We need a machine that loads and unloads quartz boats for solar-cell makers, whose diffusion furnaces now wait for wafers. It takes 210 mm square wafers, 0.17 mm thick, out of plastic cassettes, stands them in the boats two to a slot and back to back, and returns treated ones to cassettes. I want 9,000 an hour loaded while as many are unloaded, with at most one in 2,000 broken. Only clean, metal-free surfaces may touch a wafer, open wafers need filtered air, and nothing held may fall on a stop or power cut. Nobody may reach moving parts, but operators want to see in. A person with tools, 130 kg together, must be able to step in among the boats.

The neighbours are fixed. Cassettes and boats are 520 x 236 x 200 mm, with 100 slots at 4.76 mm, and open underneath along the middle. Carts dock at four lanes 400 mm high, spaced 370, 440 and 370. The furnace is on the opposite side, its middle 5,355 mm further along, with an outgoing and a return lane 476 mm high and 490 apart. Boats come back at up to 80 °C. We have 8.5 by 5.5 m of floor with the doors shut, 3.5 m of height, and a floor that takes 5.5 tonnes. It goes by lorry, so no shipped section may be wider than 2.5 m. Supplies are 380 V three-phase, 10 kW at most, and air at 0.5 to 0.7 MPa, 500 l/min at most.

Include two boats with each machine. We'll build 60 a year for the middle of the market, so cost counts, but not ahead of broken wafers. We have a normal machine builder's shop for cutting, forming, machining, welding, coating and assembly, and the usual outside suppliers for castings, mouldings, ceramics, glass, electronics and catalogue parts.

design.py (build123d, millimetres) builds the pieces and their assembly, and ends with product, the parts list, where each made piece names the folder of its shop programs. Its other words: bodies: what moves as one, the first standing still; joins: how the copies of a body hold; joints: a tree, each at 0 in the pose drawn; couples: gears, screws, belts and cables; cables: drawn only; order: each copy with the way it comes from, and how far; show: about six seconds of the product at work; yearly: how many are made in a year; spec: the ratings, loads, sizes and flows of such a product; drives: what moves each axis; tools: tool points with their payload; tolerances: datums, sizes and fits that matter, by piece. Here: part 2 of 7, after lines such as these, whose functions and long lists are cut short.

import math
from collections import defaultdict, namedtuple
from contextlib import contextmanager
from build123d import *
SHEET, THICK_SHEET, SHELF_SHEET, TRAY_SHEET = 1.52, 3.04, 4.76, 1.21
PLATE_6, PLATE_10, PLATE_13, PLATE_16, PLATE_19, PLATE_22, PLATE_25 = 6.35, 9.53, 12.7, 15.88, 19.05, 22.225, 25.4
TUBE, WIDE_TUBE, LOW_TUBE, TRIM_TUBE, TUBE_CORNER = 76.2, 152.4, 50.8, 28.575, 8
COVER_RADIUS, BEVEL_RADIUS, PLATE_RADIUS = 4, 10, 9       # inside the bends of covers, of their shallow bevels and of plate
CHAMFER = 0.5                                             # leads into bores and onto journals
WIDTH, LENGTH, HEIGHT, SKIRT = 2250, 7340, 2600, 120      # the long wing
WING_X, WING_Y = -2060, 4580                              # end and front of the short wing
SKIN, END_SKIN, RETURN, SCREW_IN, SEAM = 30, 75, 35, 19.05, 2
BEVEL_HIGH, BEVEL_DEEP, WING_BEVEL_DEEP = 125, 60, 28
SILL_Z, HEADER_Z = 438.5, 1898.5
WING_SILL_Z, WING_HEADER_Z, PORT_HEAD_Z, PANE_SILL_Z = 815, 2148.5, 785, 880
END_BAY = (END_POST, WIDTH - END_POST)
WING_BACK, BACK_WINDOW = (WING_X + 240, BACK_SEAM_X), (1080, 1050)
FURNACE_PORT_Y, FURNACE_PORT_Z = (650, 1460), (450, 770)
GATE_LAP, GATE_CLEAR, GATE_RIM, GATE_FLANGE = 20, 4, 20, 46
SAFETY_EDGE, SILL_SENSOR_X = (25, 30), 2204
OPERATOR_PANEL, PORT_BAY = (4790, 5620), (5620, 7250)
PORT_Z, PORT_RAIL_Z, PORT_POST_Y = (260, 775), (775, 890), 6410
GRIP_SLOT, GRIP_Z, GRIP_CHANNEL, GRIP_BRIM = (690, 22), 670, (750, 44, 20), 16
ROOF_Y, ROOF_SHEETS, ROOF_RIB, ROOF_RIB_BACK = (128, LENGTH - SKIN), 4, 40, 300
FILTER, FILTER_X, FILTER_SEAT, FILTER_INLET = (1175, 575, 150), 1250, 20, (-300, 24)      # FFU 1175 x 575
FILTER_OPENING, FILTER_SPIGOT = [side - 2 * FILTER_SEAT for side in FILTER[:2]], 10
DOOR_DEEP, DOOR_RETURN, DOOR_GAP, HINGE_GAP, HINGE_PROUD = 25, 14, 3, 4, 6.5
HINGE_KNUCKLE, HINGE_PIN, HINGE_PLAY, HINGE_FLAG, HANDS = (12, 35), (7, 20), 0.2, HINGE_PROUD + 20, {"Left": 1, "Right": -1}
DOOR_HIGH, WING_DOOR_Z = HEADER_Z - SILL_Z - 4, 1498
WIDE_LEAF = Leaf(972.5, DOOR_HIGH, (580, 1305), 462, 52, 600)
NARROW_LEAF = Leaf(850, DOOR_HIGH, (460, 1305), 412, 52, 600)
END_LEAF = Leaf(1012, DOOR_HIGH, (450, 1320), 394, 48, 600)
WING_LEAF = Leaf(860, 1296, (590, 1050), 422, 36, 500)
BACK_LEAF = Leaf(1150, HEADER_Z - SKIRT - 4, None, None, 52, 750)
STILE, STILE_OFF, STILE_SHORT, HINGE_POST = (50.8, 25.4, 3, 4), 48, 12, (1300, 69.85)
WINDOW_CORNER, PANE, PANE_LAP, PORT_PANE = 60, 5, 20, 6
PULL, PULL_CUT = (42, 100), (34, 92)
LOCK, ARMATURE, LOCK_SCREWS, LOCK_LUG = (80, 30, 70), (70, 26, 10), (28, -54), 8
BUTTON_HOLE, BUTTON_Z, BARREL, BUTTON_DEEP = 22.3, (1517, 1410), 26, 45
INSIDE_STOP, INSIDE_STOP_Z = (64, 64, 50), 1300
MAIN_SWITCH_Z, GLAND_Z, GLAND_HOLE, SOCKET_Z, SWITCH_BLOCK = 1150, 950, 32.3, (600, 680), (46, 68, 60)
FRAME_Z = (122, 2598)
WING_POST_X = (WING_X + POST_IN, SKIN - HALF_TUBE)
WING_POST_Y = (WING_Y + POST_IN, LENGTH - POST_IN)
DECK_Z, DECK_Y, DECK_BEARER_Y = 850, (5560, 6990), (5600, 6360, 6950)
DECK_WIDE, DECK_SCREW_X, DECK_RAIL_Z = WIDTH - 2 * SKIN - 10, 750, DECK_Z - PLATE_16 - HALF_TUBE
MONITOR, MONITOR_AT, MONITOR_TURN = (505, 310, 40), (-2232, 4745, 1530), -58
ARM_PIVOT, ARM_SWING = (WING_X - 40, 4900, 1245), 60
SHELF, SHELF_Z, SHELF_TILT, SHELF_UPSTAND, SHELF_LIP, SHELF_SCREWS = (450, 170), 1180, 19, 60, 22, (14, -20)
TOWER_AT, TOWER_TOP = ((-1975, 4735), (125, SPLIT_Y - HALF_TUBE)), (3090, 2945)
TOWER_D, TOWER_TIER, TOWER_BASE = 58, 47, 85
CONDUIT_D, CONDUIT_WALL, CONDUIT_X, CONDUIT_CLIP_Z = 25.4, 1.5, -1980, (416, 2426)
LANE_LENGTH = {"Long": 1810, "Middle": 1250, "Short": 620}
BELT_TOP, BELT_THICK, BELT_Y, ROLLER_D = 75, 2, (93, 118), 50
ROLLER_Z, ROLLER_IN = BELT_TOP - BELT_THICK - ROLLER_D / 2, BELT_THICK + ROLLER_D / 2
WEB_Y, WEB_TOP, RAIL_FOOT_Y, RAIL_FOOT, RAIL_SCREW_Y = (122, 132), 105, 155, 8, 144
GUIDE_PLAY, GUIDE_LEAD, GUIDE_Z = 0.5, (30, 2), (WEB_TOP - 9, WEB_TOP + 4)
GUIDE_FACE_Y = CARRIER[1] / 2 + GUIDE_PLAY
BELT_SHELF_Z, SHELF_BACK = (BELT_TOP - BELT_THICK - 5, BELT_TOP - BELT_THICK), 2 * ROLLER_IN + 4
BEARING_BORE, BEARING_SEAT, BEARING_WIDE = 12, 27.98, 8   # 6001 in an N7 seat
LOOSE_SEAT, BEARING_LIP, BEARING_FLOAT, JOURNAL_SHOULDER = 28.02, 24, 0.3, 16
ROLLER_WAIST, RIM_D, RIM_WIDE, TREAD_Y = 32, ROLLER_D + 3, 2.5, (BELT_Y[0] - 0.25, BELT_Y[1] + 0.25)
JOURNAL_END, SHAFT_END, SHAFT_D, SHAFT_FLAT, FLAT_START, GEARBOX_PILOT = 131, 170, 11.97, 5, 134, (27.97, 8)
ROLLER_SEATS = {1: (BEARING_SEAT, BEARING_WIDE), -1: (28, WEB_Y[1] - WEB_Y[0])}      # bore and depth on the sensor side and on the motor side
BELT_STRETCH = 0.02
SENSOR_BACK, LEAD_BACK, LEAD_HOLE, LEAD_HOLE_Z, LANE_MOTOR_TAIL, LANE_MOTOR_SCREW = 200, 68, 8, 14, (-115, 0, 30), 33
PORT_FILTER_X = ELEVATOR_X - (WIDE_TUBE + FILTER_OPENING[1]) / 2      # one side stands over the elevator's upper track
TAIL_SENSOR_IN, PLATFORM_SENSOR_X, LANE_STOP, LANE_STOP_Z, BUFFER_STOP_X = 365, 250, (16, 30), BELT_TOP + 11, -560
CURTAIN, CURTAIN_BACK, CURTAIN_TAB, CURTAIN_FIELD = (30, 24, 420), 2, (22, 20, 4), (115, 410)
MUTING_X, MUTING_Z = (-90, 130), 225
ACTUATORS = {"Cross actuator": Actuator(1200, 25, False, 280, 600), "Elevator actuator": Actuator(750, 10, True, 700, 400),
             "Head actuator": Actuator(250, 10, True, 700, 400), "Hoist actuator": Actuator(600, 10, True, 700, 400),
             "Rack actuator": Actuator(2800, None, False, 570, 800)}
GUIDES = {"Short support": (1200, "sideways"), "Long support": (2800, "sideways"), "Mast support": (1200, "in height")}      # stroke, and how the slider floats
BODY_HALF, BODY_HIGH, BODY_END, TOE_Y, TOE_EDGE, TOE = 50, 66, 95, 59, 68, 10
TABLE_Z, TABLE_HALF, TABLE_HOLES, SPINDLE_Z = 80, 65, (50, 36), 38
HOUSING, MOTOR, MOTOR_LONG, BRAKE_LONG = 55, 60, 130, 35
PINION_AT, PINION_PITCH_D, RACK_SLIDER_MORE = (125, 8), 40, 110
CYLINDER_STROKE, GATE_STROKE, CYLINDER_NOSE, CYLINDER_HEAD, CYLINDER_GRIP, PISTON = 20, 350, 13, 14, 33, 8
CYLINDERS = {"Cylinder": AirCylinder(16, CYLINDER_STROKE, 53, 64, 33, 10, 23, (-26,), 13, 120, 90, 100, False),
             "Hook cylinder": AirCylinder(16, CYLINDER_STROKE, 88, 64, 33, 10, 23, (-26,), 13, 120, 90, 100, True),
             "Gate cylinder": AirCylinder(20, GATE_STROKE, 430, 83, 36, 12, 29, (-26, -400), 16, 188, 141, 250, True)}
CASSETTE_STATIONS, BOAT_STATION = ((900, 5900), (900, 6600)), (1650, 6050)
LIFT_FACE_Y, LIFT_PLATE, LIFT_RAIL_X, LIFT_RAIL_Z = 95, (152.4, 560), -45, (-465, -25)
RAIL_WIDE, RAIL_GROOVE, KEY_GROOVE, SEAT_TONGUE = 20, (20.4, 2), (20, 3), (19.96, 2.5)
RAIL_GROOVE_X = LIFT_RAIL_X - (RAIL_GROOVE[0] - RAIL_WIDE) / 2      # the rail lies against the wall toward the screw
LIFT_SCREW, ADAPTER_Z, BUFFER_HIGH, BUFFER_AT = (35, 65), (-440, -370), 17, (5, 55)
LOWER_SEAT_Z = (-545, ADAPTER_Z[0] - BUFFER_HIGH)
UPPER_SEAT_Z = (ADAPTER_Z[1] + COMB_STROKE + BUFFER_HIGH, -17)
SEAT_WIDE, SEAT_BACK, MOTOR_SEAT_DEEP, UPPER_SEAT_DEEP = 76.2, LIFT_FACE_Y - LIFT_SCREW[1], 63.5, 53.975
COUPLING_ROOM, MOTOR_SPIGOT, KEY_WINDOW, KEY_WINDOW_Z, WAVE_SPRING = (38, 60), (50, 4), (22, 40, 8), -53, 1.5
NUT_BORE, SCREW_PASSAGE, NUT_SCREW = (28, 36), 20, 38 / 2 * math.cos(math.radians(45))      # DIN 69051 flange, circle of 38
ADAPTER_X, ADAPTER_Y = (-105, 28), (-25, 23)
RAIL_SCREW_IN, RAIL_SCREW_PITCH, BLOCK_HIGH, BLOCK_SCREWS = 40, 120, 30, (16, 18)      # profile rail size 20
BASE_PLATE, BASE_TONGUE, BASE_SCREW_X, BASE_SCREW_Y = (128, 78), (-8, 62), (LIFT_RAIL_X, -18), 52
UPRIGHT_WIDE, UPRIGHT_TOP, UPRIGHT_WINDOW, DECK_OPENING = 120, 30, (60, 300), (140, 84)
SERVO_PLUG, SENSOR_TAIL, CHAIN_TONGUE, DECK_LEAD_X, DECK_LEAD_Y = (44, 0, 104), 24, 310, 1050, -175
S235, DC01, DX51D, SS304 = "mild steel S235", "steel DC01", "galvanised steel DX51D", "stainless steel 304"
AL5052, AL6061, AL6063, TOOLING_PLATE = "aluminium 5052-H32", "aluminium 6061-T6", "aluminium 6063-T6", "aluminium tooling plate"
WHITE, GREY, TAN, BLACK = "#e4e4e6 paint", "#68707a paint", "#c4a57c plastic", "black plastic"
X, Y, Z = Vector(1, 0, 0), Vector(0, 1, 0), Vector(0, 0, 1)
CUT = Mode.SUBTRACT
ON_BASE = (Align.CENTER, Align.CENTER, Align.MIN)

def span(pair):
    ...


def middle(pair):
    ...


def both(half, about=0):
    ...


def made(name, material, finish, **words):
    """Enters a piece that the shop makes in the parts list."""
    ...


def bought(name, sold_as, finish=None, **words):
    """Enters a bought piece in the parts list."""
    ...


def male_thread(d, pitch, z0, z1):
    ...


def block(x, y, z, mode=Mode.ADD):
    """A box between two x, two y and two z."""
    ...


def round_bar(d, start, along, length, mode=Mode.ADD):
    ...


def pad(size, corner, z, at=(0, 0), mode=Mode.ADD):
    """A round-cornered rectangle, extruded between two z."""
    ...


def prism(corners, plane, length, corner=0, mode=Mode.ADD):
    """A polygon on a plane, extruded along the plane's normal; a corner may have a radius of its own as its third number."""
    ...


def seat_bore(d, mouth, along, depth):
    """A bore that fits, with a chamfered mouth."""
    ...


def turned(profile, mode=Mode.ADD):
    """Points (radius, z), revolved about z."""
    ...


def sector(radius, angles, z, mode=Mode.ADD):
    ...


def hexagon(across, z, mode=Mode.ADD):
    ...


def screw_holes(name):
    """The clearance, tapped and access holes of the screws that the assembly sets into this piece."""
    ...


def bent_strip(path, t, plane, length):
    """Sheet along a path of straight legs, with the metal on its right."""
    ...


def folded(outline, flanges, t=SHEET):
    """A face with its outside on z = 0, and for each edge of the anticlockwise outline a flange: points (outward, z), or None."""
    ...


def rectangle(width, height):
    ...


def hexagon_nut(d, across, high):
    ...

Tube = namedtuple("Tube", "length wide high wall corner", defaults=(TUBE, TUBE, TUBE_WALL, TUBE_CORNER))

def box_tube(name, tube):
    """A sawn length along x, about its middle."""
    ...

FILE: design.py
def bevelled_cover(name, height):
    """An end cover that runs from its seam at y = 0 through the bevel and laps the frame."""
    half, flat = (span(END_BAY) - SEAM) / 2, height - BEVEL_HIGH
    plain = [(0, -SKIN)]
    with BuildPart() as cover:
        folded([(-half, SEAM / 2), (half, SEAM / 2), (half, flat), (-half, flat)],
               [[(0, -END_SKIN), (-RETURN, -END_SKIN)], plain, [(BEVEL_HIGH, -BEVEL_DEEP), (BEVEL_HIGH, SEAM - ROOF_Y[0])], plain])
        screw_holes(name)
    return cover.part


@made("End header", DC01, WHITE)
def make_end_header():
    return bevelled_cover("End header", FRAME_Z[1] + SHEET - HEADER_Z)


@made("End kick panel", DC01, WHITE)
def make_end_kick_panel():
    return bevelled_cover("End kick panel", SILL_Z - FRAME_Z[0] + SHEET)


@made("Grip channel", DC01, WHITE)
def make_grip_channel():
    long, wide, deep = GRIP_CHANNEL
    wall, brim = wide / 2, wide / 2 + GRIP_BRIM
    with BuildPart() as channel:
        bent_strip([(-brim, 0), (-wall, 0), (-wall, -deep), (wall, -deep), (wall, 0), (brim, 0)], SHEET, Plane.YZ.offset(-long / 2), long)
    return channel.part


def roof(name, width, depth, ribbed, filter_x=None):
    """A roof sheet with ribs folded up; these stop short of the walls."""
    rib, notch = width - 2 * ROOF_RIB_BACK, COVER_RADIUS + SHEET + 1
    with BuildPart() as sheet:
        block(both(width / 2), both(depth / 2), (0, SHEET))
        for side in ribbed:
            block(both(rib / 2 + 2), (side * (depth / 2 - notch), side * depth / 2), (0, SHEET), CUT)
            bent_strip([(depth / 2, ROOF_RIB), (depth / 2, 0), (depth / 2 - notch, 0)], SHEET, Plane((-side * rib / 2, 0, 0), Y * side, X * side), rib)
        if filter_x is not None:
            pad(FILTER_OPENING[::-1], 10, (0, SHEET), (filter_x, 0), CUT)
        screw_holes(name)
    return sheet.part


@made("Roof sheet", DC01, WHITE)
def make_roof_sheet():
    return roof("Roof sheet", WIDTH - 2 * SKIN - 2 * SEAM, span(ROOF_Y) / ROOF_SHEETS - SEAM, (1, -1), FILTER_X - WIDTH / 2)


WING_ROOF = (span(WING_POST_X) + TUBE - 2 * SEAM, (span(WING_POST_Y) + TUBE) / 2 - SEAM)
WING_ROOF_Y = both((span(WING_POST_Y) + TUBE) / 4, middle(WING_POST_Y))


@made("Wing roof sheet", DC01, WHITE)
def make_wing_roof_sheet():
    return roof("Wing roof sheet", *WING_ROOF, [1])


@made("Port roof sheet", DC01, WHITE)
def make_port_roof_sheet():      # its filter unit blows over the open cassettes
    return roof("Port roof sheet", *WING_ROOF, [-1], PORT_FILTER_X - middle(WING_POST_X))


@bought("Filter fan unit", "FFU 1175 x 575, lay-in, H14 filter, fan 230 V 150 W", "zinc steel", material="steel", grams=22000)
def make_filter_fan_unit():      # its sealing strip is not drawn
    """Its long sides stand over two joists, and a lip round each end of its diffuser drops into the roof's opening. Its weight squeezes the soft strip under its rim by a third."""
    with BuildPart() as unit:
        block(both(FILTER[1] / 2), both(FILTER[0] / 2), (0, FILTER[2]))
        pad([side - 2 * SEAM for side in FILTER_OPENING[::-1]], 10, (-FILTER_SPIGOT, 0))
        pad([side - 5 * SEAM for side in FILTER_OPENING[::-1]], 7, (-FILTER_SPIGOT, 5), mode=CUT)
        block(both(FILTER[1] / 2), both(FILTER_OPENING[0] / 2 - 60), (-FILTER_SPIGOT, 0), CUT)
        turned([(50, FILTER[2] - 40), (160, FILTER[2] - 40), (190, FILTER[2]), (50, FILTER[2])], CUT)
    return unit.part


@made("Port pane", "PC", "clear")
def make_port_pane():
    with BuildPart() as pane:
        pad((span(PORT_BAY) - 6, WING_HEADER_Z - PORT_RAIL_Z[1] - 4), 5, (0, PORT_PANE))
        screw_holes("Port pane")
    return pane.part


@bought("Pane handle", "bridge handle, 70 centres, tapped M5", BLACK, material="PA6", grams=45)
def make_pane_handle():
    with BuildPart() as handle:
        prism([(-45, 0), (-25, 0), (-25, 32), (25, 32), (25, 0), (45, 0), (42, 52), (-42, 52)], Plane.YZ.offset(-11), 22, 3)
        screw_holes("Pane handle")
    return handle.part


@made("Corner conduit", AL6063, "aluminium")
def make_corner_conduit():
    with BuildPart() as conduit:
        Cylinder(CONDUIT_D / 2, span(FRAME_Z))
        Cylinder(CONDUIT_D / 2 - CONDUIT_WALL, span(FRAME_Z), mode=CUT)
    return conduit.part


@bought("Conduit clip", "one-hole conduit clip 25", "zinc steel", material="steel", grams=25)
def make_conduit_clip():
    with BuildPart() as clip:
        round_bar(CONDUIT_D + 4, (0, -15, CONDUIT_D / 2 + 2), Y, 30)
        block((-42, 0), both(15), (0, 2))
        round_bar(CONDUIT_D, (0, -15, CONDUIT_D / 2 + 2), Y, 30, CUT)
        screw_holes("Conduit clip")
    return clip.part


# ================================================================== doors
LEAVES = {"Wide": WIDE_LEAF, "Narrow": NARROW_LEAF, "End": END_LEAF, "Wing": WING_LEAF, "Back": BACK_LEAF}
STILES = {DOOR_HIGH: "Door stile", WING_LEAF.height: "Wing door stile", BACK_LEAF.height: "Back door stile"}
STILE_TUBES = {name: Tube(height - STILE_SHORT, *STILE) for height, name in STILES.items()}


def make_door_leaf(kind):
    """Hinged along the y axis and alike at top and bottom, so that it serves either hand."""
    leaf = LEAVES[kind]
    plain, returned = [(0, -DOOR_DEEP)], [(0, -DOOR_DEEP), (-DOOR_RETURN, -DOOR_DEEP)]
    with BuildPart() as door:
        folded([(x + leaf.width / 2, y) for x, y in rectangle(leaf.width, leaf.height)], [plain, returned, plain, returned])
        if leaf.window:
            pad(leaf.window, WINDOW_CORNER, (-SHEET, 0), (leaf.window_at, 0), CUT)
        pad(PULL_CUT, 3, (-SHEET, 0), (leaf.width - leaf.pull_in, 0), CUT)
    return door.part


def window_pane(opening):
    with BuildPart() as pane:
        pad([side + 2 * PANE_LAP for side in opening], WINDOW_CORNER + PANE_LAP, (-PANE, 0))
    return pane.part


def make_door_window(kind):
    return window_pane(LEAVES[kind].window)


for leaf_kind, leaf_sizes in LEAVES.items():
    made(f"{leaf_kind} door leaf", DC01, WHITE)(lambda kind=leaf_kind: make_door_leaf(kind))
    if leaf_sizes.window:
        made(f"{leaf_kind} door window", "PC", "clear")(lambda kind=leaf_kind: make_door_window(kind))


@made("Back window", "PC", "clear")
def make_back_window():
    return window_pane(BACK_WINDOW)


def make_hinge_pin_half(hand):
    """The pin stands along z, the door lies toward +x, and the room toward +y of a left-hand hinge."""
    (d, long), (knuckle, high) = HINGE_PIN, HINGE_KNUCKLE
    with BuildPart() as half:
        turned([(0, -high), (knuckle / 2, -high), (knuckle / 2, 0), (d / 2, 0), (d / 2, long - 2), (d / 2 - 1, long), (0, long)])
        block((-HINGE_GAP / 2, 1), (0, HANDS[hand] * HINGE_FLAG), (-high, -1))
    return half.part


def make_hinge_socket_half(hand):
    (d, long), (knuckle, high) = HINGE_PIN, HINGE_KNUCKLE
    with BuildPart() as half:
        round_bar(knuckle, (0, 0, 0), Z, high)
        block((-1, HINGE_GAP / 2), (0, HANDS[hand] * HINGE_FLAG), (1, high))
        round_bar(d + HINGE_PLAY, (0, 0, 0), Z, long + 2, CUT)
    return half.part


for hinge_hand in HANDS:
    for hinge_half, hinge_maker in (("pin", make_hinge_pin_half), ("socket", make_hinge_socket_half)):
        bought(f"{hinge_hand} hinge {hinge_half} half", f"weld-on lift-off hinge 12 x 70, {hinge_hand.lower()} hand, {hinge_half} half", "steel",
               material=S235, grams=48)(lambda hand=hinge_hand, maker=hinge_maker: maker(hand))


@bought("Door pull", "snap-in recessed pull 42 x 100", BLACK, material="ABS", grams=28)
def make_door_pull():
    with BuildPart() as pull:
        pad(PULL, 6, (0, 2.5))
        pad((PULL_CUT[0] - 0.4, PULL_CUT[1] - 0.4), 3, (-20, 0))
        barb = PULL_CUT[0] / 2 + 0.5
        prism([(-barb, -SHEET - 0.05), (0.8 - barb, -7), (barb - 0.8, -7), (barb, -SHEET - 0.05)], Plane.XZ.offset(-12), 24)
        pad((PULL_CUT[0] - 3.4, PULL_CUT[1] - 3.4), 2, (-18.5, 2.5), mode=CUT)
    return pull.part


def make_door_stile(name):
    """Welded in along the free edge, its closed section keeps the leaf from twisting open under its lock."""
    return box_tube(name, STILE_TUBES[name])


for stile_name in STILE_TUBES:
    made(stile_name, S235, WHITE)(lambda name=stile_name: make_door_stile(name))


@bought("Lock armature", "coded self-aligning armature plate of the magnetic guard lock, M5 stud with locking patch", "nickel", material="steel", grams=140, threads=male_thread(5, 0.8, 0, -8))
def make_lock_armature():
    with BuildPart() as armature:
        pad(ARMATURE, 3, (0, ARMATURE[2]))
        round_bar(5, (0, 0, 0), -Z, 8)
    return armature.part


@bought("Guard lock", "magnetic guard lock with door interlock switch, 24 V 6 W, 500 N locked, 30 N by its permanent magnet", "#c9a800 plastic", material="steel", grams=480)
def make_guard_lock():
    with BuildPart() as lock:
        block(both(LOCK[0] / 2), (-LOCK[1], 0), (-LOCK[2], 0))
        block(both(LOCK[0] / 2), (-LOCK[1], -LOCK_LUG), (-LOCK[2], -45), CUT)
        screw_holes("Guard lock")
    return lock.part


# ================================================================== controls on the outside
def panel_device(head, deep=BARREL):
    """A head on a 22 mm barrel, which takes a separate ring nut behind the sheet; a button's contacts lie beyond the barrel."""
    with BuildPart() as device:
        turned([(0, -BARREL), (11, -BARREL), (11, 0), *head])
        round_bar(20, (0, 0, 0), -Z, deep)
    return device.part


BUTTON_HEAD = [(15, 0), (15, 6), (13, 9), (11, 9), (11, 11), (0, 11)]
MUSHROOM_HEAD = [(15, 0), (15, 18), (20, 20), (20, 28), (12, 33), (0, 33)]
BARREL_THREAD = male_thread(22, 1, 0, -BARREL)
RING_NUT_THREAD = [{"male": False, "d": 22, "pitch": 1, "from": [0, 0, 0], "to": [0, 0, 6]}]


@bought("Button nut", "panel nut M22 x 1", BLACK, grams=3, threads=RING_NUT_THREAD)
def make_button_nut():
    return hexagon_nut(22, 27, 6)


@bought("Gland nut", "gland lock nut M32 x 1.5", BLACK, grams=6, threads=[{"male": False, "d": 32, "pitch": 1.5, "from": [0, 0, 0], "to": [0, 0, 7]}])
def make_gland_nut():
    return hexagon_nut(32, 41, 7)


@bought("Start button", "push button 22 mm, green, 24 V", "#2e8b5a plastic", grams=40, threads=BARREL_THREAD)
def make_start_button():
    return panel_device(BUTTON_HEAD, BUTTON_DEEP)


@bought("Stop button", "push button 22 mm, red, 24 V", "#b0303a plastic", grams=40, threads=BARREL_THREAD)
def make_stop_button():
    return panel_device(BUTTON_HEAD, BUTTON_DEEP)


@bought("Emergency stop", "emergency stop button 22 mm, two break contacts", "red plastic", grams=80, threads=BARREL_THREAD)
def make_emergency_stop():
    return panel_device(MUSHROOM_HEAD, BUTTON_DEEP)


@bought("Inside emergency stop", "emergency stop button in a housing with M6 stud, two break contacts and a third for the guard locks' supply", "red plastic", grams=190,
        threads=male_thread(6, 1, 0, -8))
def make_inside_emergency_stop():
    with BuildPart() as stop:
        pad(INSIDE_STOP, 6, (0, INSIDE_STOP[2]))
        turned([(r, INSIDE_STOP[2] + z) for r, z in ((0, 0), *MUSHROOM_HEAD)])
        round_bar(6, (0, 0, 0), -Z, 8)
    return stop.part


@bought("Main switch", "main switch handle for three padlocks, 22 mm centre fixing", "red plastic", grams=110, threads=BARREL_THREAD)
def make_main_switch():
    with BuildPart() as switch:
        turned([(0, -BARREL), (11, -BARREL), (11, 0), (28, 0), (28, 20), (0, 20)])
        pad((66, 66), 5, (0, 8))
        pad((12, 60), 4, (20, 40))
    return switch.part


@bought("Main switch block", "main switch 380 V 32 A, three poles, shrouded terminals, with its ring nut", "grey plastic", grams=180, threads=RING_NUT_THREAD)
def make_main_switch_block():
    with BuildPart() as switch:
        pad(SWITCH_BLOCK, 3, (0, SWITCH_BLOCK[2]))
        round_bar(22, (0, 0, 0), Z, BARREL, CUT)
    return switch.part


def panel_socket():
    return panel_device([(14, 0), (14, 4), (10, 4), (10, 16), (8, 16), (8, 2), (0, 2)])


@bought("Host socket", "Ethernet panel socket 22 mm", "nickel", grams=35, threads=BARREL_THREAD)
def make_host_socket():
    return panel_socket()


@bought("Handshake socket", "circular panel socket 22 mm, 19 poles, 24 V", "nickel", grams=45, threads=BARREL_THREAD)
def make_handshake_socket():      # for the ready signals of furnace and carts
    return panel_socket()


@bought("Mains gland", "cable gland M32 x 1.5", BLACK, grams=45, threads=male_thread(32, 1.5, 0, -12))
def make_mains_gland():
    with BuildPart() as gland:
        turned([(9, -12), (16, -12), (16, 0), (18, 0), (18, 26), (12, 34), (9, 34)])
        hexagon(41, (0, 6))
        round_bar(18, (0, 0, 0), Z, 6, CUT)
    return gland.part


TOWER = "signal tower 24 V 5 W, three tiers, on a pole with M20 foot"


def tower_pole(top):
    base = top - FRAME_Z[1] - SHEET - 3 * TOWER_TIER
    with BuildPart() as pole:
        turned([(5, -12), (10, -12), (10, base - TOWER_BASE), (20, base - TOWER_BASE), (TOWER_D / 2, base - TOWER_BASE + 25), (TOWER_D / 2, base), (0, base), (0, base - 20), (5, base - 20)])
        turned([(10, 0), (17, 0), (17, 8), (10, 8)])
    return pole.part


@bought("Tall tower pole", TOWER, "#d8d8d8 plastic", grams=380, threads=male_thread(20, 1.5, 0, -12))
def make_tall_tower_pole():
    return tower_pole(TOWER_TOP[0])


@bought("Short tower pole", TOWER, "#d8d8d8 plastic", grams=320, threads=male_thread(20, 1.5, 0, -12))
def make_short_tower_pole():
    return tower_pole(TOWER_TOP[1])


@bought("Red lamp tier", TOWER, "#c02838 plastic", grams=60)
@bought("Amber lamp tier", TOWER, "#e0a030 plastic", grams=60)
@bought("Green lamp tier", TOWER, "#1e9660 plastic", grams=60)
@bought("Blue lamp tier", TOWER, "#2470b0 plastic", grams=60)
def make_lamp_tier():
    with BuildPart() as tier:
        Cylinder(TOWER_D / 2, TOWER_TIER, align=ON_BASE)
        chamfer(tier.edges().filter_by(GeomType.CIRCLE), 1.5)
    return tier.part


@bought("Monitor", "21.5 inch touch monitor, 24 V 25 W, HDMI and USB, VESA 100", BLACK, grams=3400)
def make_monitor():
    """The screen lies on z = 0."""
    with BuildPart() as monitor:
        pad(MONITOR[:2], 5, (-18, 0))
        pad((MONITOR[0] - 120, MONITOR[1] - 70), 20, (-MONITOR[2], -18))
        pad((477, 268), 1, (-1.5, 0), (0, 5), CUT)
        screw_holes("Monitor")
    return monitor.part


MONITOR_PLANE = Plane(MONITOR_AT, X.rotate(Axis.Z, MONITOR_TURN), (-Y).rotate(Axis.Z, MONITOR_TURN))
MONITOR_ARM = "wall arm for monitor and keyboard, VESA 100, friction pivot with stops"
SHELF_TOP = SHELF_Z - MONITOR_AT[2] + 70


@bought("Arm wall bracket", MONITOR_ARM, "aluminium", material="aluminium", grams=700)
def make_arm_wall_bracket():
    """The pivot is z."""
    wall = WING_X - ARM_PIVOT[0]
    with BuildPart() as bracket:
        block((wall - 8, wall), both(35), both(75))
        for z in ((-42, -22), (22, 42)):
            round_bar(44, (0, 0, z[0]), Z, span(z))
            block((0, wall), both(22), z)
        round_bar(16, (0, 0, -22), Z, 44)
        sector(15, (0, 40), both(15))
        screw_holes("Arm wall bracket")
    return bracket.part


@bought("Monitor arm", MONITOR_ARM, "#d0d0d4 paint", material="aluminium", grams=1900)
def make_monitor_arm():
    screen = Plane(Vector(MONITOR_AT) - Vector(ARM_PIVOT), MONITOR_PLANE.x_dir, MONITOR_PLANE.z_dir)
    column = screen.from_local_coords((0, 0, -MONITOR[2] - 22))
    reach = Vector(column.X, column.Y)
    with BuildPart() as arm:
        round_bar(44, (0, 0, -22), Z, 44)
        with Locations(Plane((0, 0, 0), reach, Z)):
            block((0, reach.length), both(14), both(20))
        with Locations(screen):
            block(both(25), (SHELF_TOP - SHELF_UPSTAND, 60), (-MONITOR[2] - 38, -MONITOR[2]))
            block(both(60), both(60), (-MONITOR[2] - 3, -MONITOR[2]))
        round_bar(16.1, (0, 0, -22), Z, 44, CUT)
        sector(15.1, (0, 40 + ARM_SWING), both(16), CUT)
        screw_holes("Monitor arm")
    return arm.part


@made("Keyboard shelf", AL5052, WHITE)
def make_keyboard_shelf():
    """Its back lies on y = 0, with the top edge on z = 0."""
    slope, rise = X.rotate(Axis.Z, -SHELF_TILT), Y.rotate(Axis.Z, -SHELF_TILT)
    root = Vector(0, -SHELF_UPSTAND)
    nose = root + slope * SHELF[1]
    with BuildPart() as shelf:
        bent_strip([nose + rise * SHELF_LIP, nose, root, (0, 0)], SHELF_SHEET, Plane.YZ.offset(-SHELF[0] / 2), SHELF[0])
        screw_holes("Keyboard shelf")
    return shelf.part


# ================================================================== belt lanes
def lane_section(side):
    """The extruded side of a lane: foot, web, belt shelf and a bead for the guide. side -1 carries the motor."""
    (inner, outer), (under, shelf), bead = WEB_Y, BELT_SHELF_Z, WEB_TOP - 4
    outline = [(inner, 0, 1), (RAIL_FOOT_Y, 0, 1), (RAIL_FOOT_Y, RAIL_FOOT, 2), (outer, RAIL_FOOT, 1), (outer, bead, 0), (outer + 0.5, bead, 0), (outer - 0.5, WEB_TOP, 1),
               (inner + 0.5, WEB_TOP, 1), (inner - 0.5, bead, 0), (inner, bead, 0), (inner, shelf, 1), (BELT_Y[0], shelf, 1), (BELT_Y[0], under, 2), (inner, under, 3)]
    return [(side * y, z, radius) for y, z, radius in outline[::side]]


def make_lane_rail(size, side):
    """One side centres the gearbox by its pilot; the other seats the roller's bearing against a lip."""
    half, inner = LANE_LENGTH[size] / 2, side * WEB_Y[0]
    reach, (seat, seat_deep) = half - ROLLER_IN, ROLLER_SEATS[side]
    with BuildPart() as rail:
        prism(lane_section(side), Plane.YZ.offset(-half), 2 * half)
        for end in (1, -1):
            block((end * (half - SHELF_BACK), end * half), (0, inner), both(8, middle(BELT_SHELF_Z)), CUT)
        round_bar(BEARING_LIP, (reach, inner, ROLLER_Z), Y * side, span(WEB_Y), CUT)
        seat_bore(seat, (reach, inner, ROLLER_Z), Y * side, seat_deep)
        seat_bore(BEARING_BORE, (-reach, inner, ROLLER_Z), Y * side, span(WEB_Y))
        round_bar(LEAD_HOLE, (reach - LEAD_BACK, inner, LEAD_HOLE_Z), Y * side, span(WEB_Y), CUT)
        screw_holes(rail_name(size, side))
    return rail.part


def rail_name(size, side):
    return f"{size} lane {'motor side' if side < 0 else 'sensor side'}"


def guide_section():
    """A clip-on wear strip."""
    (inner, outer), face, (low, top) = WEB_Y, GUIDE_FACE_Y, GUIDE_Z
    return [(face, low), (inner - 0.6, low), (inner, WEB_TOP - 6), (inner, WEB_TOP - 4), (inner - 0.6, WEB_TOP - 4), (inner - 0.6, WEB_TOP), (outer + 0.6, WEB_TOP),
            (outer + 0.6, WEB_TOP - 4), (outer, WEB_TOP - 4), (outer, WEB_TOP - 6), (outer + 0.6, low), (outer + 2.5, low), (outer + 2.5, WEB_TOP + 1),
            (RAIL_FOOT_Y - 3, WEB_TOP + 1), (RAIL_FOOT_Y - 3, low), (RAIL_FOOT_Y, low), (RAIL_FOOT_Y, top), (face, top)]


def make_lane_guide(size):
    """Both ends lead in what comes from the next lane."""
    half, (long, deep) = LANE_LENGTH[size] / 2, GUIDE_LEAD
    with BuildPart() as guide:
        prism(guide_section(), Plane.YZ.offset(-half), 2 * half)
        for end in (1, -1):
            prism([(end * (half - long), GUIDE_FACE_Y), (end * half, GUIDE_FACE_Y), (end * half, GUIDE_FACE_Y + deep)][::end], Plane.XY.offset(GUIDE_Z[0]), span(GUIDE_Z), mode=CUT)
    return guide.part


def make_lane_belt(size):
    centres = LANE_LENGTH[size] - 2 * ROLLER_IN
    with BuildPart() as belt:
        with BuildSketch(Plane.XZ):
            SlotCenterToCenter(centres, ROLLER_D + 2 * BELT_THICK)
            SlotCenterToCenter(centres, ROLLER_D, mode=CUT)
        extrude(amount=span(BELT_Y) / 2, both=True)
    return belt.part


for lane_size, lane_long in LANE_LENGTH.items():
    for lane_side in (1, -1):
        made(rail_name(lane_size, lane_side), AL6063, "aluminium")(lambda size=lane_size, side=lane_side: make_lane_rail(size, side))
    made(f"{lane_size} lane guide", "UHMW-PE", TAN)(lambda size=lane_size: make_lane_guide(size))
    belt_long = round((2 * (lane_long - 2 * ROLLER_IN) + math.pi * ROLLER_D) / (1 + BELT_STRETCH))
    bought(f"{lane_size} belt", f"endless elastic flat belt, polyurethane, 25 x 2 x {belt_long}", TAN, material="rubber PU", grams=round(belt_long * 0.06))(lambda size=lane_size: make_lane_belt(size))


@made("Drive roller", AL6061, "aluminium")
def make_drive_roller():
    """Two rimmed pulleys on one shaft along z: a k5 journal for the bearing, and at +z an end with a flat, which the gearbox carries and drives."""
    (inner, outer), tread, rim, journal, shaft = TREAD_Y, ROLLER_D / 2, RIM_D / 2, BEARING_BORE / 2, SHAFT_D / 2
    half = [(ROLLER_WAIST / 2, inner - RIM_WIDE), (rim, inner - RIM_WIDE), (rim, inner), (tread, inner), (tread, outer), (rim, outer), (rim, outer + RIM_WIDE),
            (JOURNAL_SHOULDER / 2, outer + RIM_WIDE), (JOURNAL_SHOULDER / 2, WEB_Y[0])]
    with BuildPart() as roller:
        turned([(0, -JOURNAL_END), (journal - CHAMFER, -JOURNAL_END), (journal, CHAMFER - JOURNAL_END), (journal, -WEB_Y[0]), *((r, -z) for r, z in half[::-1]), *half,
                (shaft, WEB_Y[0]), (shaft, SHAFT_END - CHAMFER), (shaft - CHAMFER, SHAFT_END), (0, SHAFT_END)])
        block((SHAFT_FLAT, journal), both(journal), (FLAT_START, SHAFT_END), CUT)
    return roller.part


IDLER = "conveyor roller 50 x 240 with sealed ball bearings, axle 12"


@bought("Idler axle", IDLER, "zinc steel", material="steel", grams=380)
def make_idler_axle():
    with BuildPart() as axle:
        Cylinder(BEARING_BORE / 2 - 0.02, 2 * WEB_Y[1])
        Cylinder(7.5, 2 * WEB_Y[0])
        with Locations((0, 0, 105), (0, 0, -105)):
            Cylinder(12, 11)
    return axle.part


@bought("Idler roller", IDLER, "stainless steel", material="steel", grams=520)
def make_idler_roller():
    with BuildPart() as roller:
        Cylinder(ROLLER_D / 2, 2 * BELT_Y[1] + 4)
        Cylinder(8, 2 * BELT_Y[1] + 4, mode=CUT)
        Cylinder(12.03, 221.1, mode=CUT)
    return roller.part


BEARING = "sealed ball bearing 6001-2RS, 12 x 28 x 8, clearance C4"      # both rings are pressed
BALL_TRACK, BALL_D = 20, 4.76


@bought("Bearing inner ring", BEARING, "steel", material="steel", grams=8)
def make_bearing_inner_ring():      # with its balls as one ring
    with BuildPart() as ring:
        turned([(6, 0), (8.55, 0), (8.55, BEARING_WIDE), (6, BEARING_WIDE)])
        with Locations((0, 0, BEARING_WIDE / 2)):
            Torus(BALL_TRACK / 2, BALL_D / 2)
    return ring.part


@bought("Bearing outer ring", BEARING, "steel", material="steel", grams=14)
def make_bearing_outer_ring():      # with its seals
    with BuildPart() as ring:
        turned([(8.6, 0), (14, 0), (14, BEARING_WIDE), (8.6, BEARING_WIDE)])
        with Locations((0, 0, BEARING_WIDE / 2)):
            Torus(BALL_TRACK / 2, BALL_D / 2 + 0.05, mode=CUT)
    return ring.part


LANE_MOTOR = "brushless servo gear motor 24 V 30 W with driver and encoder, hollow shaft gearbox 30:1 with output bearings and pilot flange"


@bought("Lane motor case", LANE_MOTOR, "black paint", material="aluminium", grams=1300)
def make_lane_motor_case():
    pilot, nose = GEARBOX_PILOT[0] / 2, -GEARBOX_PILOT[1]
    with BuildPart() as case:
        turned([(0, nose), (pilot - CHAMFER, nose), (pilot, nose + CHAMFER), (pilot, 0), (0, 0)])
        pad((MOTOR, 55), 6, (0, 58))
        pad((20, 78), 6, (0, 8))
        round_bar(54, LANE_MOTOR_TAIL, X, -LANE_MOTOR_TAIL[0] - MOTOR / 2)
        turned([(0, nose), (10.03, nose), (10.03, 10), (22, 10), (22, 30), (10.03, 30), (10.03, 58), (0, 58)], CUT)
        screw_holes("Lane motor case")
    return case.part


@bought("Lane motor shaft", LANE_MOTOR, "steel", material="steel", grams=200)
def make_lane_motor_shaft():
    nose = BEARING_FLOAT - span(WEB_Y)
    with BuildPart() as sleeve:
        turned([(6, nose), (10, nose), (10, 10.03), (21, 10.03), (21, 29.97), (10, 29.97), (10, 56), (6, 56)])
        block((SHAFT_FLAT, 7), both(4), (4, 56))
    return sleeve.part


def barrel_sensor(nose):
    with BuildPart() as sensor:
        round_bar(12, (0, 0, -nose), Z, nose + SENSOR_TAIL)
        hexagon(17, (0, 4))
    return sensor.part


@bought("Lane sensor", "convergent-beam photoelectric sensor M12 for clear and dark objects, 24 V, with lock nut", "nickel", grams=25, threads=male_thread(12, 1, 0, -span(WEB_Y)))
def make_lane_sensor():
    return barrel_sensor(span(WEB_Y))


@bought("Lane stop", "stop bolt M10 with silicone buffer sleeve 16 x 30", "white plastic", material=SS304, grams=30, threads=male_thread(10, 1.5, 0, -span(WEB_Y)))
def make_lane_stop():
    d, long = LANE_STOP
    with BuildPart() as stop:
        turned([(0, -span(WEB_Y)), (5, -span(WEB_Y)), (5, 0), (d / 2, 0), (d / 2, long), (0, long)])
        hexagon(6, (long - 5, long), CUT)
    return stop.part


@bought("Light curtain sender", "safety light curtain sender with a cross-beam muting arm, 24 V 3 W, 30 mm resolution, on a foot", "black paint", material="aluminium", grams=620)
def make_light_curtain_sender():
    return curtain_column("Light curtain sender", 1)


@bought("Light curtain receiver", "safety light curtain receiver with a cross-beam muting arm, 24 V 5 W, 30 mm resolution, on a foot", "black paint", material="aluminium", grams=640)
def make_light_curtain_receiver():
    return curtain_column("Light curtain receiver", -1)


def curtain_column(name, side):
    """Its heel lies against the foot of a lane's rail, on y = 0, and its tab under the rail's screw. The field begins over the guides; the arm's two beams cross behind it."""
    (wide, deep, high), (tab_wide, tab_long, tab) = CURTAIN, CURTAIN_TAB
    front, back = side * CURTAIN_BACK, side * (CURTAIN_BACK + deep)
    with BuildPart() as column:
        pad((wide, deep), 3, (0, high), (0, (front + back) / 2))
        block(both(tab_wide / 2), (0, front), (0, RAIL_FOOT))
        block(both(tab_wide / 2), (-side * tab_long, front), (RAIL_FOOT, RAIL_FOOT + tab))
        block((MUTING_X[0] - 10, MUTING_X[1] + 10), (front, back), both(10, MUTING_Z))
        block(both(8), (front, front + side), CURTAIN_FIELD, CUT)
        for x in MUTING_X:
            round_bar(12, (x, front, MUTING_Z), Y * side, 1, CUT)
        screw_holes(name)
    return column.part


# ================================================================== bought actuators
def actuator_profile(stroke, more=0):
    """The body that all sizes share: toes, two ball guide rails, a slot for the slider, end blocks with buffers."""
    ends = (-BODY_END, stroke + more + BODY_END)
    room = (-TABLE_HALF - 5, stroke + more + TABLE_HALF + 5)
    block(ends, both(BODY_HALF), (0, BODY_HIGH))
    block(ends, both(TOE_EDGE), (0, TOE))
    block(room, both(44), (TOE, 60), CUT)
    block(room, both(22), (60, BODY_HIGH), CUT)
    for y in both(30):
        block(room, both(7.5, y), (TOE, 25))
    round_bar(12, (room[0], -30, 45), X, 5)
    round_bar(12, (room[1], -30, 45), -X, 5)


def slider_block(more=0):
    ends = (-TABLE_HALF, TABLE_HALF + more)
    block(ends, both(43), (15, 59.95))
    block(ends, both(20), (59, 68))
    block(ends, both(BODY_HALF), (68, TABLE_Z))
    for y in both(30):
        block(ends, both(7.53, y), (15, 25), CUT)


def motor_flange(kind):
    return Plane((ACTUATORS[kind].stroke + BODY_END + HOUSING, 0, SPINDLE_Z), Z, X)


def make_actuator_body(kind):
    """Profile, coupling housing and the motor's case."""
    stroke = ACTUATORS[kind].stroke
    with BuildPart() as body:
        actuator_profile(stroke)
        block((stroke + BODY_END, stroke + BODY_END + HOUSING), both(32), both(32, SPINDLE_Z))
        round_bar(15.06, (5 - BODY_END, 0, SPINDLE_Z), X, stroke + 2 * BODY_END, CUT)
        round_bar(40, (stroke + BODY_END, 0, SPINDLE_Z), X, HOUSING, CUT)
        with BuildPart(mode=Mode.PRIVATE) as motor:
            servo_case(MOTOR_LONG + BRAKE_LONG * ACTUATORS[kind].brake)
        with Locations(motor_flange(kind)):
            add(motor.part)
        screw_holes(f"{kind} body")
    return body.part


def make_actuator_slider(kind):
    with BuildPart() as slider:
        slider_block()
        round_bar(25.1, (-TABLE_HALF, 0, SPINDLE_Z), X, 2 * TABLE_HALF, CUT)
        screw_holes(f"{kind} slider")
    return slider.part


def make_actuator_spindle(kind):
    """Ball screw, coupling and motor shaft, along z."""
    stroke = ACTUATORS[kind].stroke
    start, end, wall = -TABLE_HALF - 4.97, stroke + TABLE_HALF + 4.97, stroke + BODY_END
    with BuildPart() as spindle:
        turned([(0, start - 18), (7.5, start - 18), (7.5, start), (12.5, start), (12.5, end), (7.5, end), (7.5, wall + 6), (17, wall + 6), (17, wall + 46),
                (7, wall + 46), (7, wall + HOUSING + 90), (0, wall + HOUSING + 90)])
    return spindle.part


def servo_case(long):
    """A 60 frame servo motor behind its flange face at z = 0, with encoder cap and plugs."""
    pad((MOTOR, MOTOR), 4, (0, 8))
    prism([(30, 12), (12, 30), (-12, 30), (-30, 12), (-30, -12), (-12, -30), (12, -30), (30, -12)], Plane.XY.offset(8), long - 36)
    round_bar(56, (0, 0, long - 28), Z, 28)
    block((26, SERVO_PLUG[0]), both(10), both(18, SERVO_PLUG[2]))
    round_bar(14.06, (0, 0, -3), Z, 95, CUT)


def list_screw_actuator(kind):
    unit = ACTUATORS[kind]
    sold_as = f"ball screw actuator 100 wide, stroke {unit.stroke}, screw 25 lead {unit.lead}, with two limit switches, 400 W servo motor 1.27 N m, multi-turn absolute encoder" + ", brake 1.3 N m" * unit.brake
    bought(f"{kind} body", sold_as, "aluminium", material="aluminium", grams=round(3500 + 7 * unit.stroke + 400 * unit.brake))(lambda: make_actuator_body(kind))
    bought(f"{kind} slider", sold_as, "dark grey paint", material="aluminium", grams=1900)(lambda: make_actuator_slider(kind))
    bought(f"{kind} spindle", sold_as, "steel", material="steel", grams=round(1000 + 3.4 * unit.stroke))(lambda: make_actuator_spindle(kind))


def make_support_body(kind):
    with BuildPart() as body:
        actuator_profile(GUIDES[kind][0])
        screw_holes(f"{kind} body")
    return body.part


def make_support_slider(kind):
    with BuildPart() as slider:
        slider_block()
        screw_holes(f"{kind} slider")
    return slider.part


def list_support(kind):
    stroke, floats = GUIDES[kind]
    sold_as = f"undriven support axis 100 wide, stroke {stroke}, with a slider that floats 2 each way {floats}"
    bought(f"{kind} body", sold_as, "aluminium", material="aluminium", grams=1800 + 7 * stroke)(lambda: make_support_body(kind))
    bought(f"{kind} slider", sold_as, "dark grey paint", material="aluminium", grams=1600)(lambda: make_support_slider(kind))

for actuator_kind, actuator_sizes in ACTUATORS.items():
    if actuator_sizes.lead:
        list_screw_actuator(actuator_kind)
for support_kind in GUIDES:
    list_support(support_kind)

RACK_ACTUATOR = "rack actuator 100 wide, stroke 2800, module 2, pinion 20 teeth, with two limit switches, 400 W servo motor 1.27 N m, multi-turn absolute encoder, planetary gearbox 10:1"


@bought("Rack actuator body", RACK_ACTUATOR, "aluminium", material="aluminium", grams=30000)
def make_rack_actuator_body():
    stroke = ACTUATORS["Rack actuator"].stroke
    with BuildPart() as body:
        actuator_profile(stroke, RACK_SLIDER_MORE)
        block((-BODY_END, stroke + RACK_SLIDER_MORE + BODY_END), (PINION_AT[1] + PINION_PITCH_D / 2 + 0.1, 44), (32, 54))
        screw_holes("Rack actuator body")
    return body.part


@bought("Rack actuator slider", RACK_ACTUATOR, "dark grey paint", material="aluminium", grams=3000)
def make_rack_actuator_slider():
    with BuildPart() as slider:
        slider_block(RACK_SLIDER_MORE)
        block((-TABLE_HALF, TABLE_HALF + RACK_SLIDER_MORE), (26, 44), (31, 55), CUT)
        round_bar(PINION_PITCH_D + 6, (*PINION_AT, 32.97), Z, 20.06, CUT)
        round_bar(14.06, (*PINION_AT, 50), Z, 30, CUT)
        screw_holes("Rack actuator slider")
    return slider.part


@bought("Rack actuator pinion", RACK_ACTUATOR, "steel", material="steel", grams=350)
def make_rack_actuator_pinion():
    with BuildPart() as pinion:
        turned([(0, 33), (PINION_PITCH_D / 2, 33), (PINION_PITCH_D / 2, 53), (7, 53), (7, TABLE_Z + 60), (0, TABLE_Z + 60)])
    return pinion.part


@bought("Rack actuator motor", RACK_ACTUATOR, "black paint", material="aluminium", grams=2500)
def make_rack_actuator_motor():
    with BuildPart() as case:
        servo_case(MOTOR_LONG + 85)
        turned([(20, 8), (32, 8), (32, 85), (20, 85)])
    return case.part


def make_cylinder_body(kind):
    """It lies on z = 0 and pushes toward +x from its front at x = 0."""
    unit = CYLINDERS[kind]
    with BuildPart() as body:
        block((-unit.long, 0), both(unit.wide / 2), (0, unit.high))
        round_bar(unit.bore + 0.06, (-CYLINDER_HEAD, 0, unit.high / 2), -X, PISTON + unit.stroke, CUT)
        round_bar(unit.bore / 2 + 0.06, (0, 0, unit.high / 2), -X, CYLINDER_HEAD, CUT)
        for y in both(unit.guide_y):
            round_bar(unit.guide + 0.06, (0, y, unit.high / 2), -X, unit.long, CUT)
        screw_holes(f"{kind} body")
    return body.part


def make_cylinder_rod(kind):
    """End plate, piston with its rod, and two guide rods."""
    unit = CYLINDERS[kind]
    piston = -CYLINDER_HEAD - unit.stroke
    with BuildPart() as rod:
        block((3, CYLINDER_NOSE), both(unit.wide / 2 - 1), (2, unit.high - 2))
        round_bar(unit.bore, (piston, 0, unit.high / 2), -X, PISTON)
        round_bar(unit.bore / 2, (piston, 0, unit.high / 2), X, 4 - piston)
        for y in both(unit.guide_y):
            round_bar(unit.guide, (2 - unit.long, y, unit.high / 2), X, unit.long + 2)
        screw_holes(f"{kind} rod")
    return rod.part


def list_cylinder(kind):
    unit = CYLINDERS[kind]
    sold_as = f"guided air cylinder, bore {unit.bore}, stroke {unit.stroke}, with two reed switches" + " and a spring-applied rod lock" * unit.lock
    bought(f"{kind} body", sold_as, "aluminium", material="aluminium", grams=round(0.33 * unit.bore * unit.long))(lambda: make_cylinder_body(kind))
    bought(f"{kind} rod", sold_as, "steel", material="steel", grams=round(100 + 0.11 * unit.bore * unit.long))(lambda: make_cylinder_rod(kind))


for cylinder_kind in CYLINDERS:
    list_cylinder(cylinder_kind)


# ================================================================== gate of the furnace port
@made("Furnace gate", DC01, WHITE)
def make_furnace_gate():
    """It hangs from the cylinder by its top flange, clear of the panel, so that nothing rubs over the boats."""
    flange, rim = [(0, -GATE_FLANGE)], [(0, -GATE_RIM)]
    with BuildPart() as gate:
        folded(rectangle(span(FURNACE_PORT_Y) + 2 * GATE_LAP, span(FURNACE_PORT_Z) + 2 * GATE_LAP), [flange, rim] * 2)
        screw_holes("Furnace gate")
    return gate.part


@bought("Safety edge", "pressure-sensitive safety edge 25 x 30 x 830 on a self-adhesive rail, four-wire, 24 V", "black rubber", material="rubber EPDM", grams=330)
def make_safety_edge():
    (wide, high), long = SAFETY_EDGE, span(FURNACE_PORT_Y) + GATE_LAP
    with BuildPart() as edge:
        prism([(-wide / 2, 0), (wide / 2, 0), (wide / 2, high, 10), (-wide / 2, high, 10)], Plane.YZ.offset(-long / 2), long)
    return edge.part


@bought("Sill sensor", "ultrasonic sensor M12 with side lead, range 400, 24 V, with lock nut", "nickel", grams=25, threads=male_thread(12, 1, 0, -10))
def make_sill_sensor():
    """It looks up at a boat's runner, and keeps the gate open while that is under it."""
    return barrel_sensor(10)


# ================================================================== deck and comb lifts
@made("Deck", TOOLING_PLATE, "aluminium")
def make_deck():
    with BuildPart() as deck:
        pad((DECK_WIDE, span(DECK_Y)), 10, (-PLATE_16, 0))
        for x, y in (*CASSETTE_STATIONS, BOAT_STATION):
            pad(DECK_OPENING, 8, (-PLATE_16, 0), (x - WIDTH / 2, y - middle(DECK_Y)), CUT)
        screw_holes("Deck")
    return deck.part


@made("Lift plate", AL6061, "aluminium")
def make_lift_plate():
    """One groove lines up the rail, the other the tongues of both bearing seats."""
    height = (PLATE_16 - LIFT_PLATE[1], 0)
    with BuildPart() as plate:
        block(both(LIFT_PLATE[0] / 2), (0, PLATE_16), height)
        for (wide, deep), x in ((RAIL_GROOVE, RAIL_GROOVE_X), (KEY_GROOVE, LIFT_SCREW[0])):
            block(both(wide / 2, x), (0, deep), height, CUT)
        screw_holes("Lift plate")
    return plate.part


def rail_outline(play=0):
    flank, waist = RAIL_WIDE / 2, RAIL_WIDE / 2 - 2
    half = [(flank, 0), (flank, -8), (waist, -10), (waist, -12), (flank, -14), (flank, -17.5 - play)]
    return [(x + play, y) for x, y in half] + [(-x - play, y) for x, y in half[::-1]]


@bought("Lift rail", "profile rail size 20 x 440", "steel", material="steel", grams=970)
def make_lift_rail():
    with BuildPart() as rail:
        prism(rail_outline(), Plane.XY, span(LIFT_RAIL_Z))
        screw_holes("Lift rail")
    return rail.part


@bought("Lift block", "carriage block for profile rail size 20, with wipers and grease nipple", "steel", material="steel", grams=300)
def make_lift_block():
    with BuildPart() as carriage:
        block(both(22), (-BLOCK_HIGH, -4.6), both(38.5))
        prism(rail_outline(0.03), Plane.XY.offset(-40), 80, mode=CUT)
        screw_holes("Lift block")
    return carriage.part


@made("Lift adapter", AL6061, "aluminium")
def make_lift_adapter():
    """It joins the carriage block to the ball nut, whose axis is z."""
    (end, boss), (front, rear), back = ADAPTER_X, ADAPTER_Y, RAIL_GROOVE[1]
    with BuildPart() as adapter:
        prism([(end, front, 2), (boss, front, 4), (boss, rear, 4), (-boss, rear, 4), (-boss, back, 12), (end, back, 2)], Plane.XY, span(ADAPTER_Z))
        seat_bore(NUT_BORE[0], (0, 0, 0), Z, NUT_BORE[1])
        round_bar(SCREW_PASSAGE, (0, 0, 0), Z, span(ADAPTER_Z), CUT)
        screw_holes("Lift adapter")
    return adapter.part


LIFT_BALL_SCREW = "ball screw 16 x 5, 480 long, ends machined, with flanged nut"


@bought("Lift ball screw", LIFT_BALL_SCREW, "steel", material="steel", grams=700)
def make_lift_ball_screw():
    long = UPPER_SEAT_Z[0] - LOWER_SEAT_Z[1]
    with BuildPart() as screw:
        turned([(0, -50), (6, -50), (6, 0), (8, 0), (8, long), (6, long), (6, long + BEARING_WIDE), (0, long + BEARING_WIDE)])
    return screw.part


@bought("Lift ball nut", LIFT_BALL_SCREW, "steel", material="steel", grams=190)
def make_lift_ball_nut():
    with BuildPart() as nut:
        turned([(8.05, -10), (24, -10), (24, 0), (13.98, 0), (13.98, 32), (8.05, 32)])
        block(both(24), both(20), (-10, 32), Mode.INTERSECT)
        screw_holes("Lift ball nut")
    return nut.part


def seat_block(deep, z):
    """A length of flat bar round the screw's axis; the tongue on its back keys into the lift plate."""
    tongue = SEAT_BACK + SEAT_TONGUE[1]
    block(both(SEAT_WIDE / 2), (tongue - deep, SEAT_BACK), z)
    block(both(SEAT_TONGUE[0] / 2), (SEAT_BACK, tongue), z)


@made("Lift motor seat", AL6061, "aluminium")
def make_lift_motor_seat():
    """The fixed bearing's seat, the coupling's room with a window for its clamp screws, and the motor's spigot."""
    high = span(LOWER_SEAT_Z)
    with BuildPart() as seat:
        seat_block(MOTOR_SEAT_DEEP, (-high, 0))
        seat_bore(BEARING_SEAT, (0, 0, 0), -Z, BEARING_WIDE)
        round_bar(BEARING_LIP, (0, 0, 0), -Z, high, CUT)
        round_bar(COUPLING_ROOM[0], (0, 0, -high), Z, COUPLING_ROOM[1], CUT)
        seat_bore(MOTOR_SPIGOT[0], (0, 0, -high), Z, MOTOR_SPIGOT[1])
        with BuildSketch(Plane.XZ), Locations((0, KEY_WINDOW_Z)):
            RectangleRounded(*KEY_WINDOW)
        extrude(amount=MOTOR_SEAT_DEEP, mode=CUT)
        screw_holes("Lift motor seat")
    return seat.part


@made("Lift upper seat", AL6061, "aluminium")
def make_lift_upper_seat():
    """Its bearing floats under a wave spring, which keeps the screw down on the fixed one."""
    with BuildPart() as seat:
        seat_block(UPPER_SEAT_DEEP, (0, span(UPPER_SEAT_Z)))
        seat_bore(LOOSE_SEAT, (0, 0, 0), Z, BEARING_WIDE + WAVE_SPRING)
        round_bar(BEARING_LIP, (0, 0, 0), Z, span(UPPER_SEAT_Z), CUT)
        screw_holes("Lift upper seat")
    return seat.part


@bought("Bearing wave washer", "wave spring washer for bearings 27.5 x 22, free height 3, 100 N at 1.5", "blackened steel", material="spring steel", grams=1)
def make_bearing_wave_washer():      # drawn as the room that it fills
    with BuildPart() as washer:
        turned([(11, 0), (13.75, 0), (13.75, WAVE_SPRING), (11, WAVE_SPRING)])
    return washer.part


@bought("Lift buffer", "rubber buffer 10 x 17 with M4 stud", "black rubber", material="rubber PU", grams=4, threads=male_thread(4, 0.7, 0, -8))
def make_lift_buffer():
    with BuildPart() as buffer:
        turned([(0, -8), (2, -8), (2, 0), (5, 0), (5, BUFFER_HIGH), (0, BUFFER_HIGH)])
    return buffer.part


@bought("Lift coupling", "disc coupling 30 x 40 with clamp hubs, bores 12 and 14", "aluminium", material="aluminium", grams=60)
def make_lift_coupling():
    with BuildPart() as coupling:
        turned([(7, 0), (15, 0), (15, 15), (12, 15), (12, 25), (15, 25), (15, 40), (6, 40), (6, 20), (7, 20)])
    return coupling.part


LIFT_MOTOR = "servo motor 400 W 1.27 N m, 60 frame, with multi-turn absolute encoder and brake 1.3 N m"


@bought("Lift motor case", LIFT_MOTOR, "black paint", material="aluminium", grams=1450)
def make_lift_motor_case():
    with BuildPart() as case:
        round_bar(49.97, (0, 0, -3), Z, 3)
        servo_case(MOTOR_LONG + BRAKE_LONG)
        round_bar(33, (0, 0, 19.97), Z, 60.06, CUT)
        screw_holes("Lift motor case")
    return case.part


@bought("Lift motor shaft", LIFT_MOTOR, "steel", material="steel", grams=350)
def make_lift_motor_shaft():
    with BuildPart() as shaft:
        turned([(0, -30), (7, -30), (7, 20), (16, 20), (16, 80), (7, 80), (7, 90), (0, 90)])
    return shaft.part


@bought("Home sensor", "inductive proximity switch M12, 4 mm on all metals, 24 V, with lock nut", "nickel", grams=30, threads=male_thread(12, 1, 0, -21))
def make_home_sensor():
    return barrel_sensor(21)


@made("Lift base plate", AL6061, "aluminium")
def make_lift_base_plate():
    (x, y), (tongue_x, tongue_y) = (side / 2 for side in BASE_PLATE), BASE_TONGUE
    with BuildPart() as plate:
        prism([(-x, -y), (x, -y), (x, y), (tongue_x, y), (tongue_x, tongue_y), (-x, tongue_y)], Plane.XY, PLATE_13, 7)
        screw_holes("Lift base plate")
    return plate.part


@made("Lift upright", AL6061, "aluminium")
def make_lift_upright():
    """Two are welded to the base plate; the holes for both combs are then reamed in line."""
    high = UPRIGHT_TOP - ADAPTER_Z[1] - PLATE_13
    with BuildPart() as upright:
        with BuildSketch(Plane.XZ), Locations((0, high / 2)):
            RectangleRounded(UPRIGHT_WIDE, high, 3)
            RectangleRounded(*UPRIGHT_WINDOW, 15, mode=CUT)
        extrude(amount=PLATE_13)
        screw_holes("Lift upright")
    return upright.part
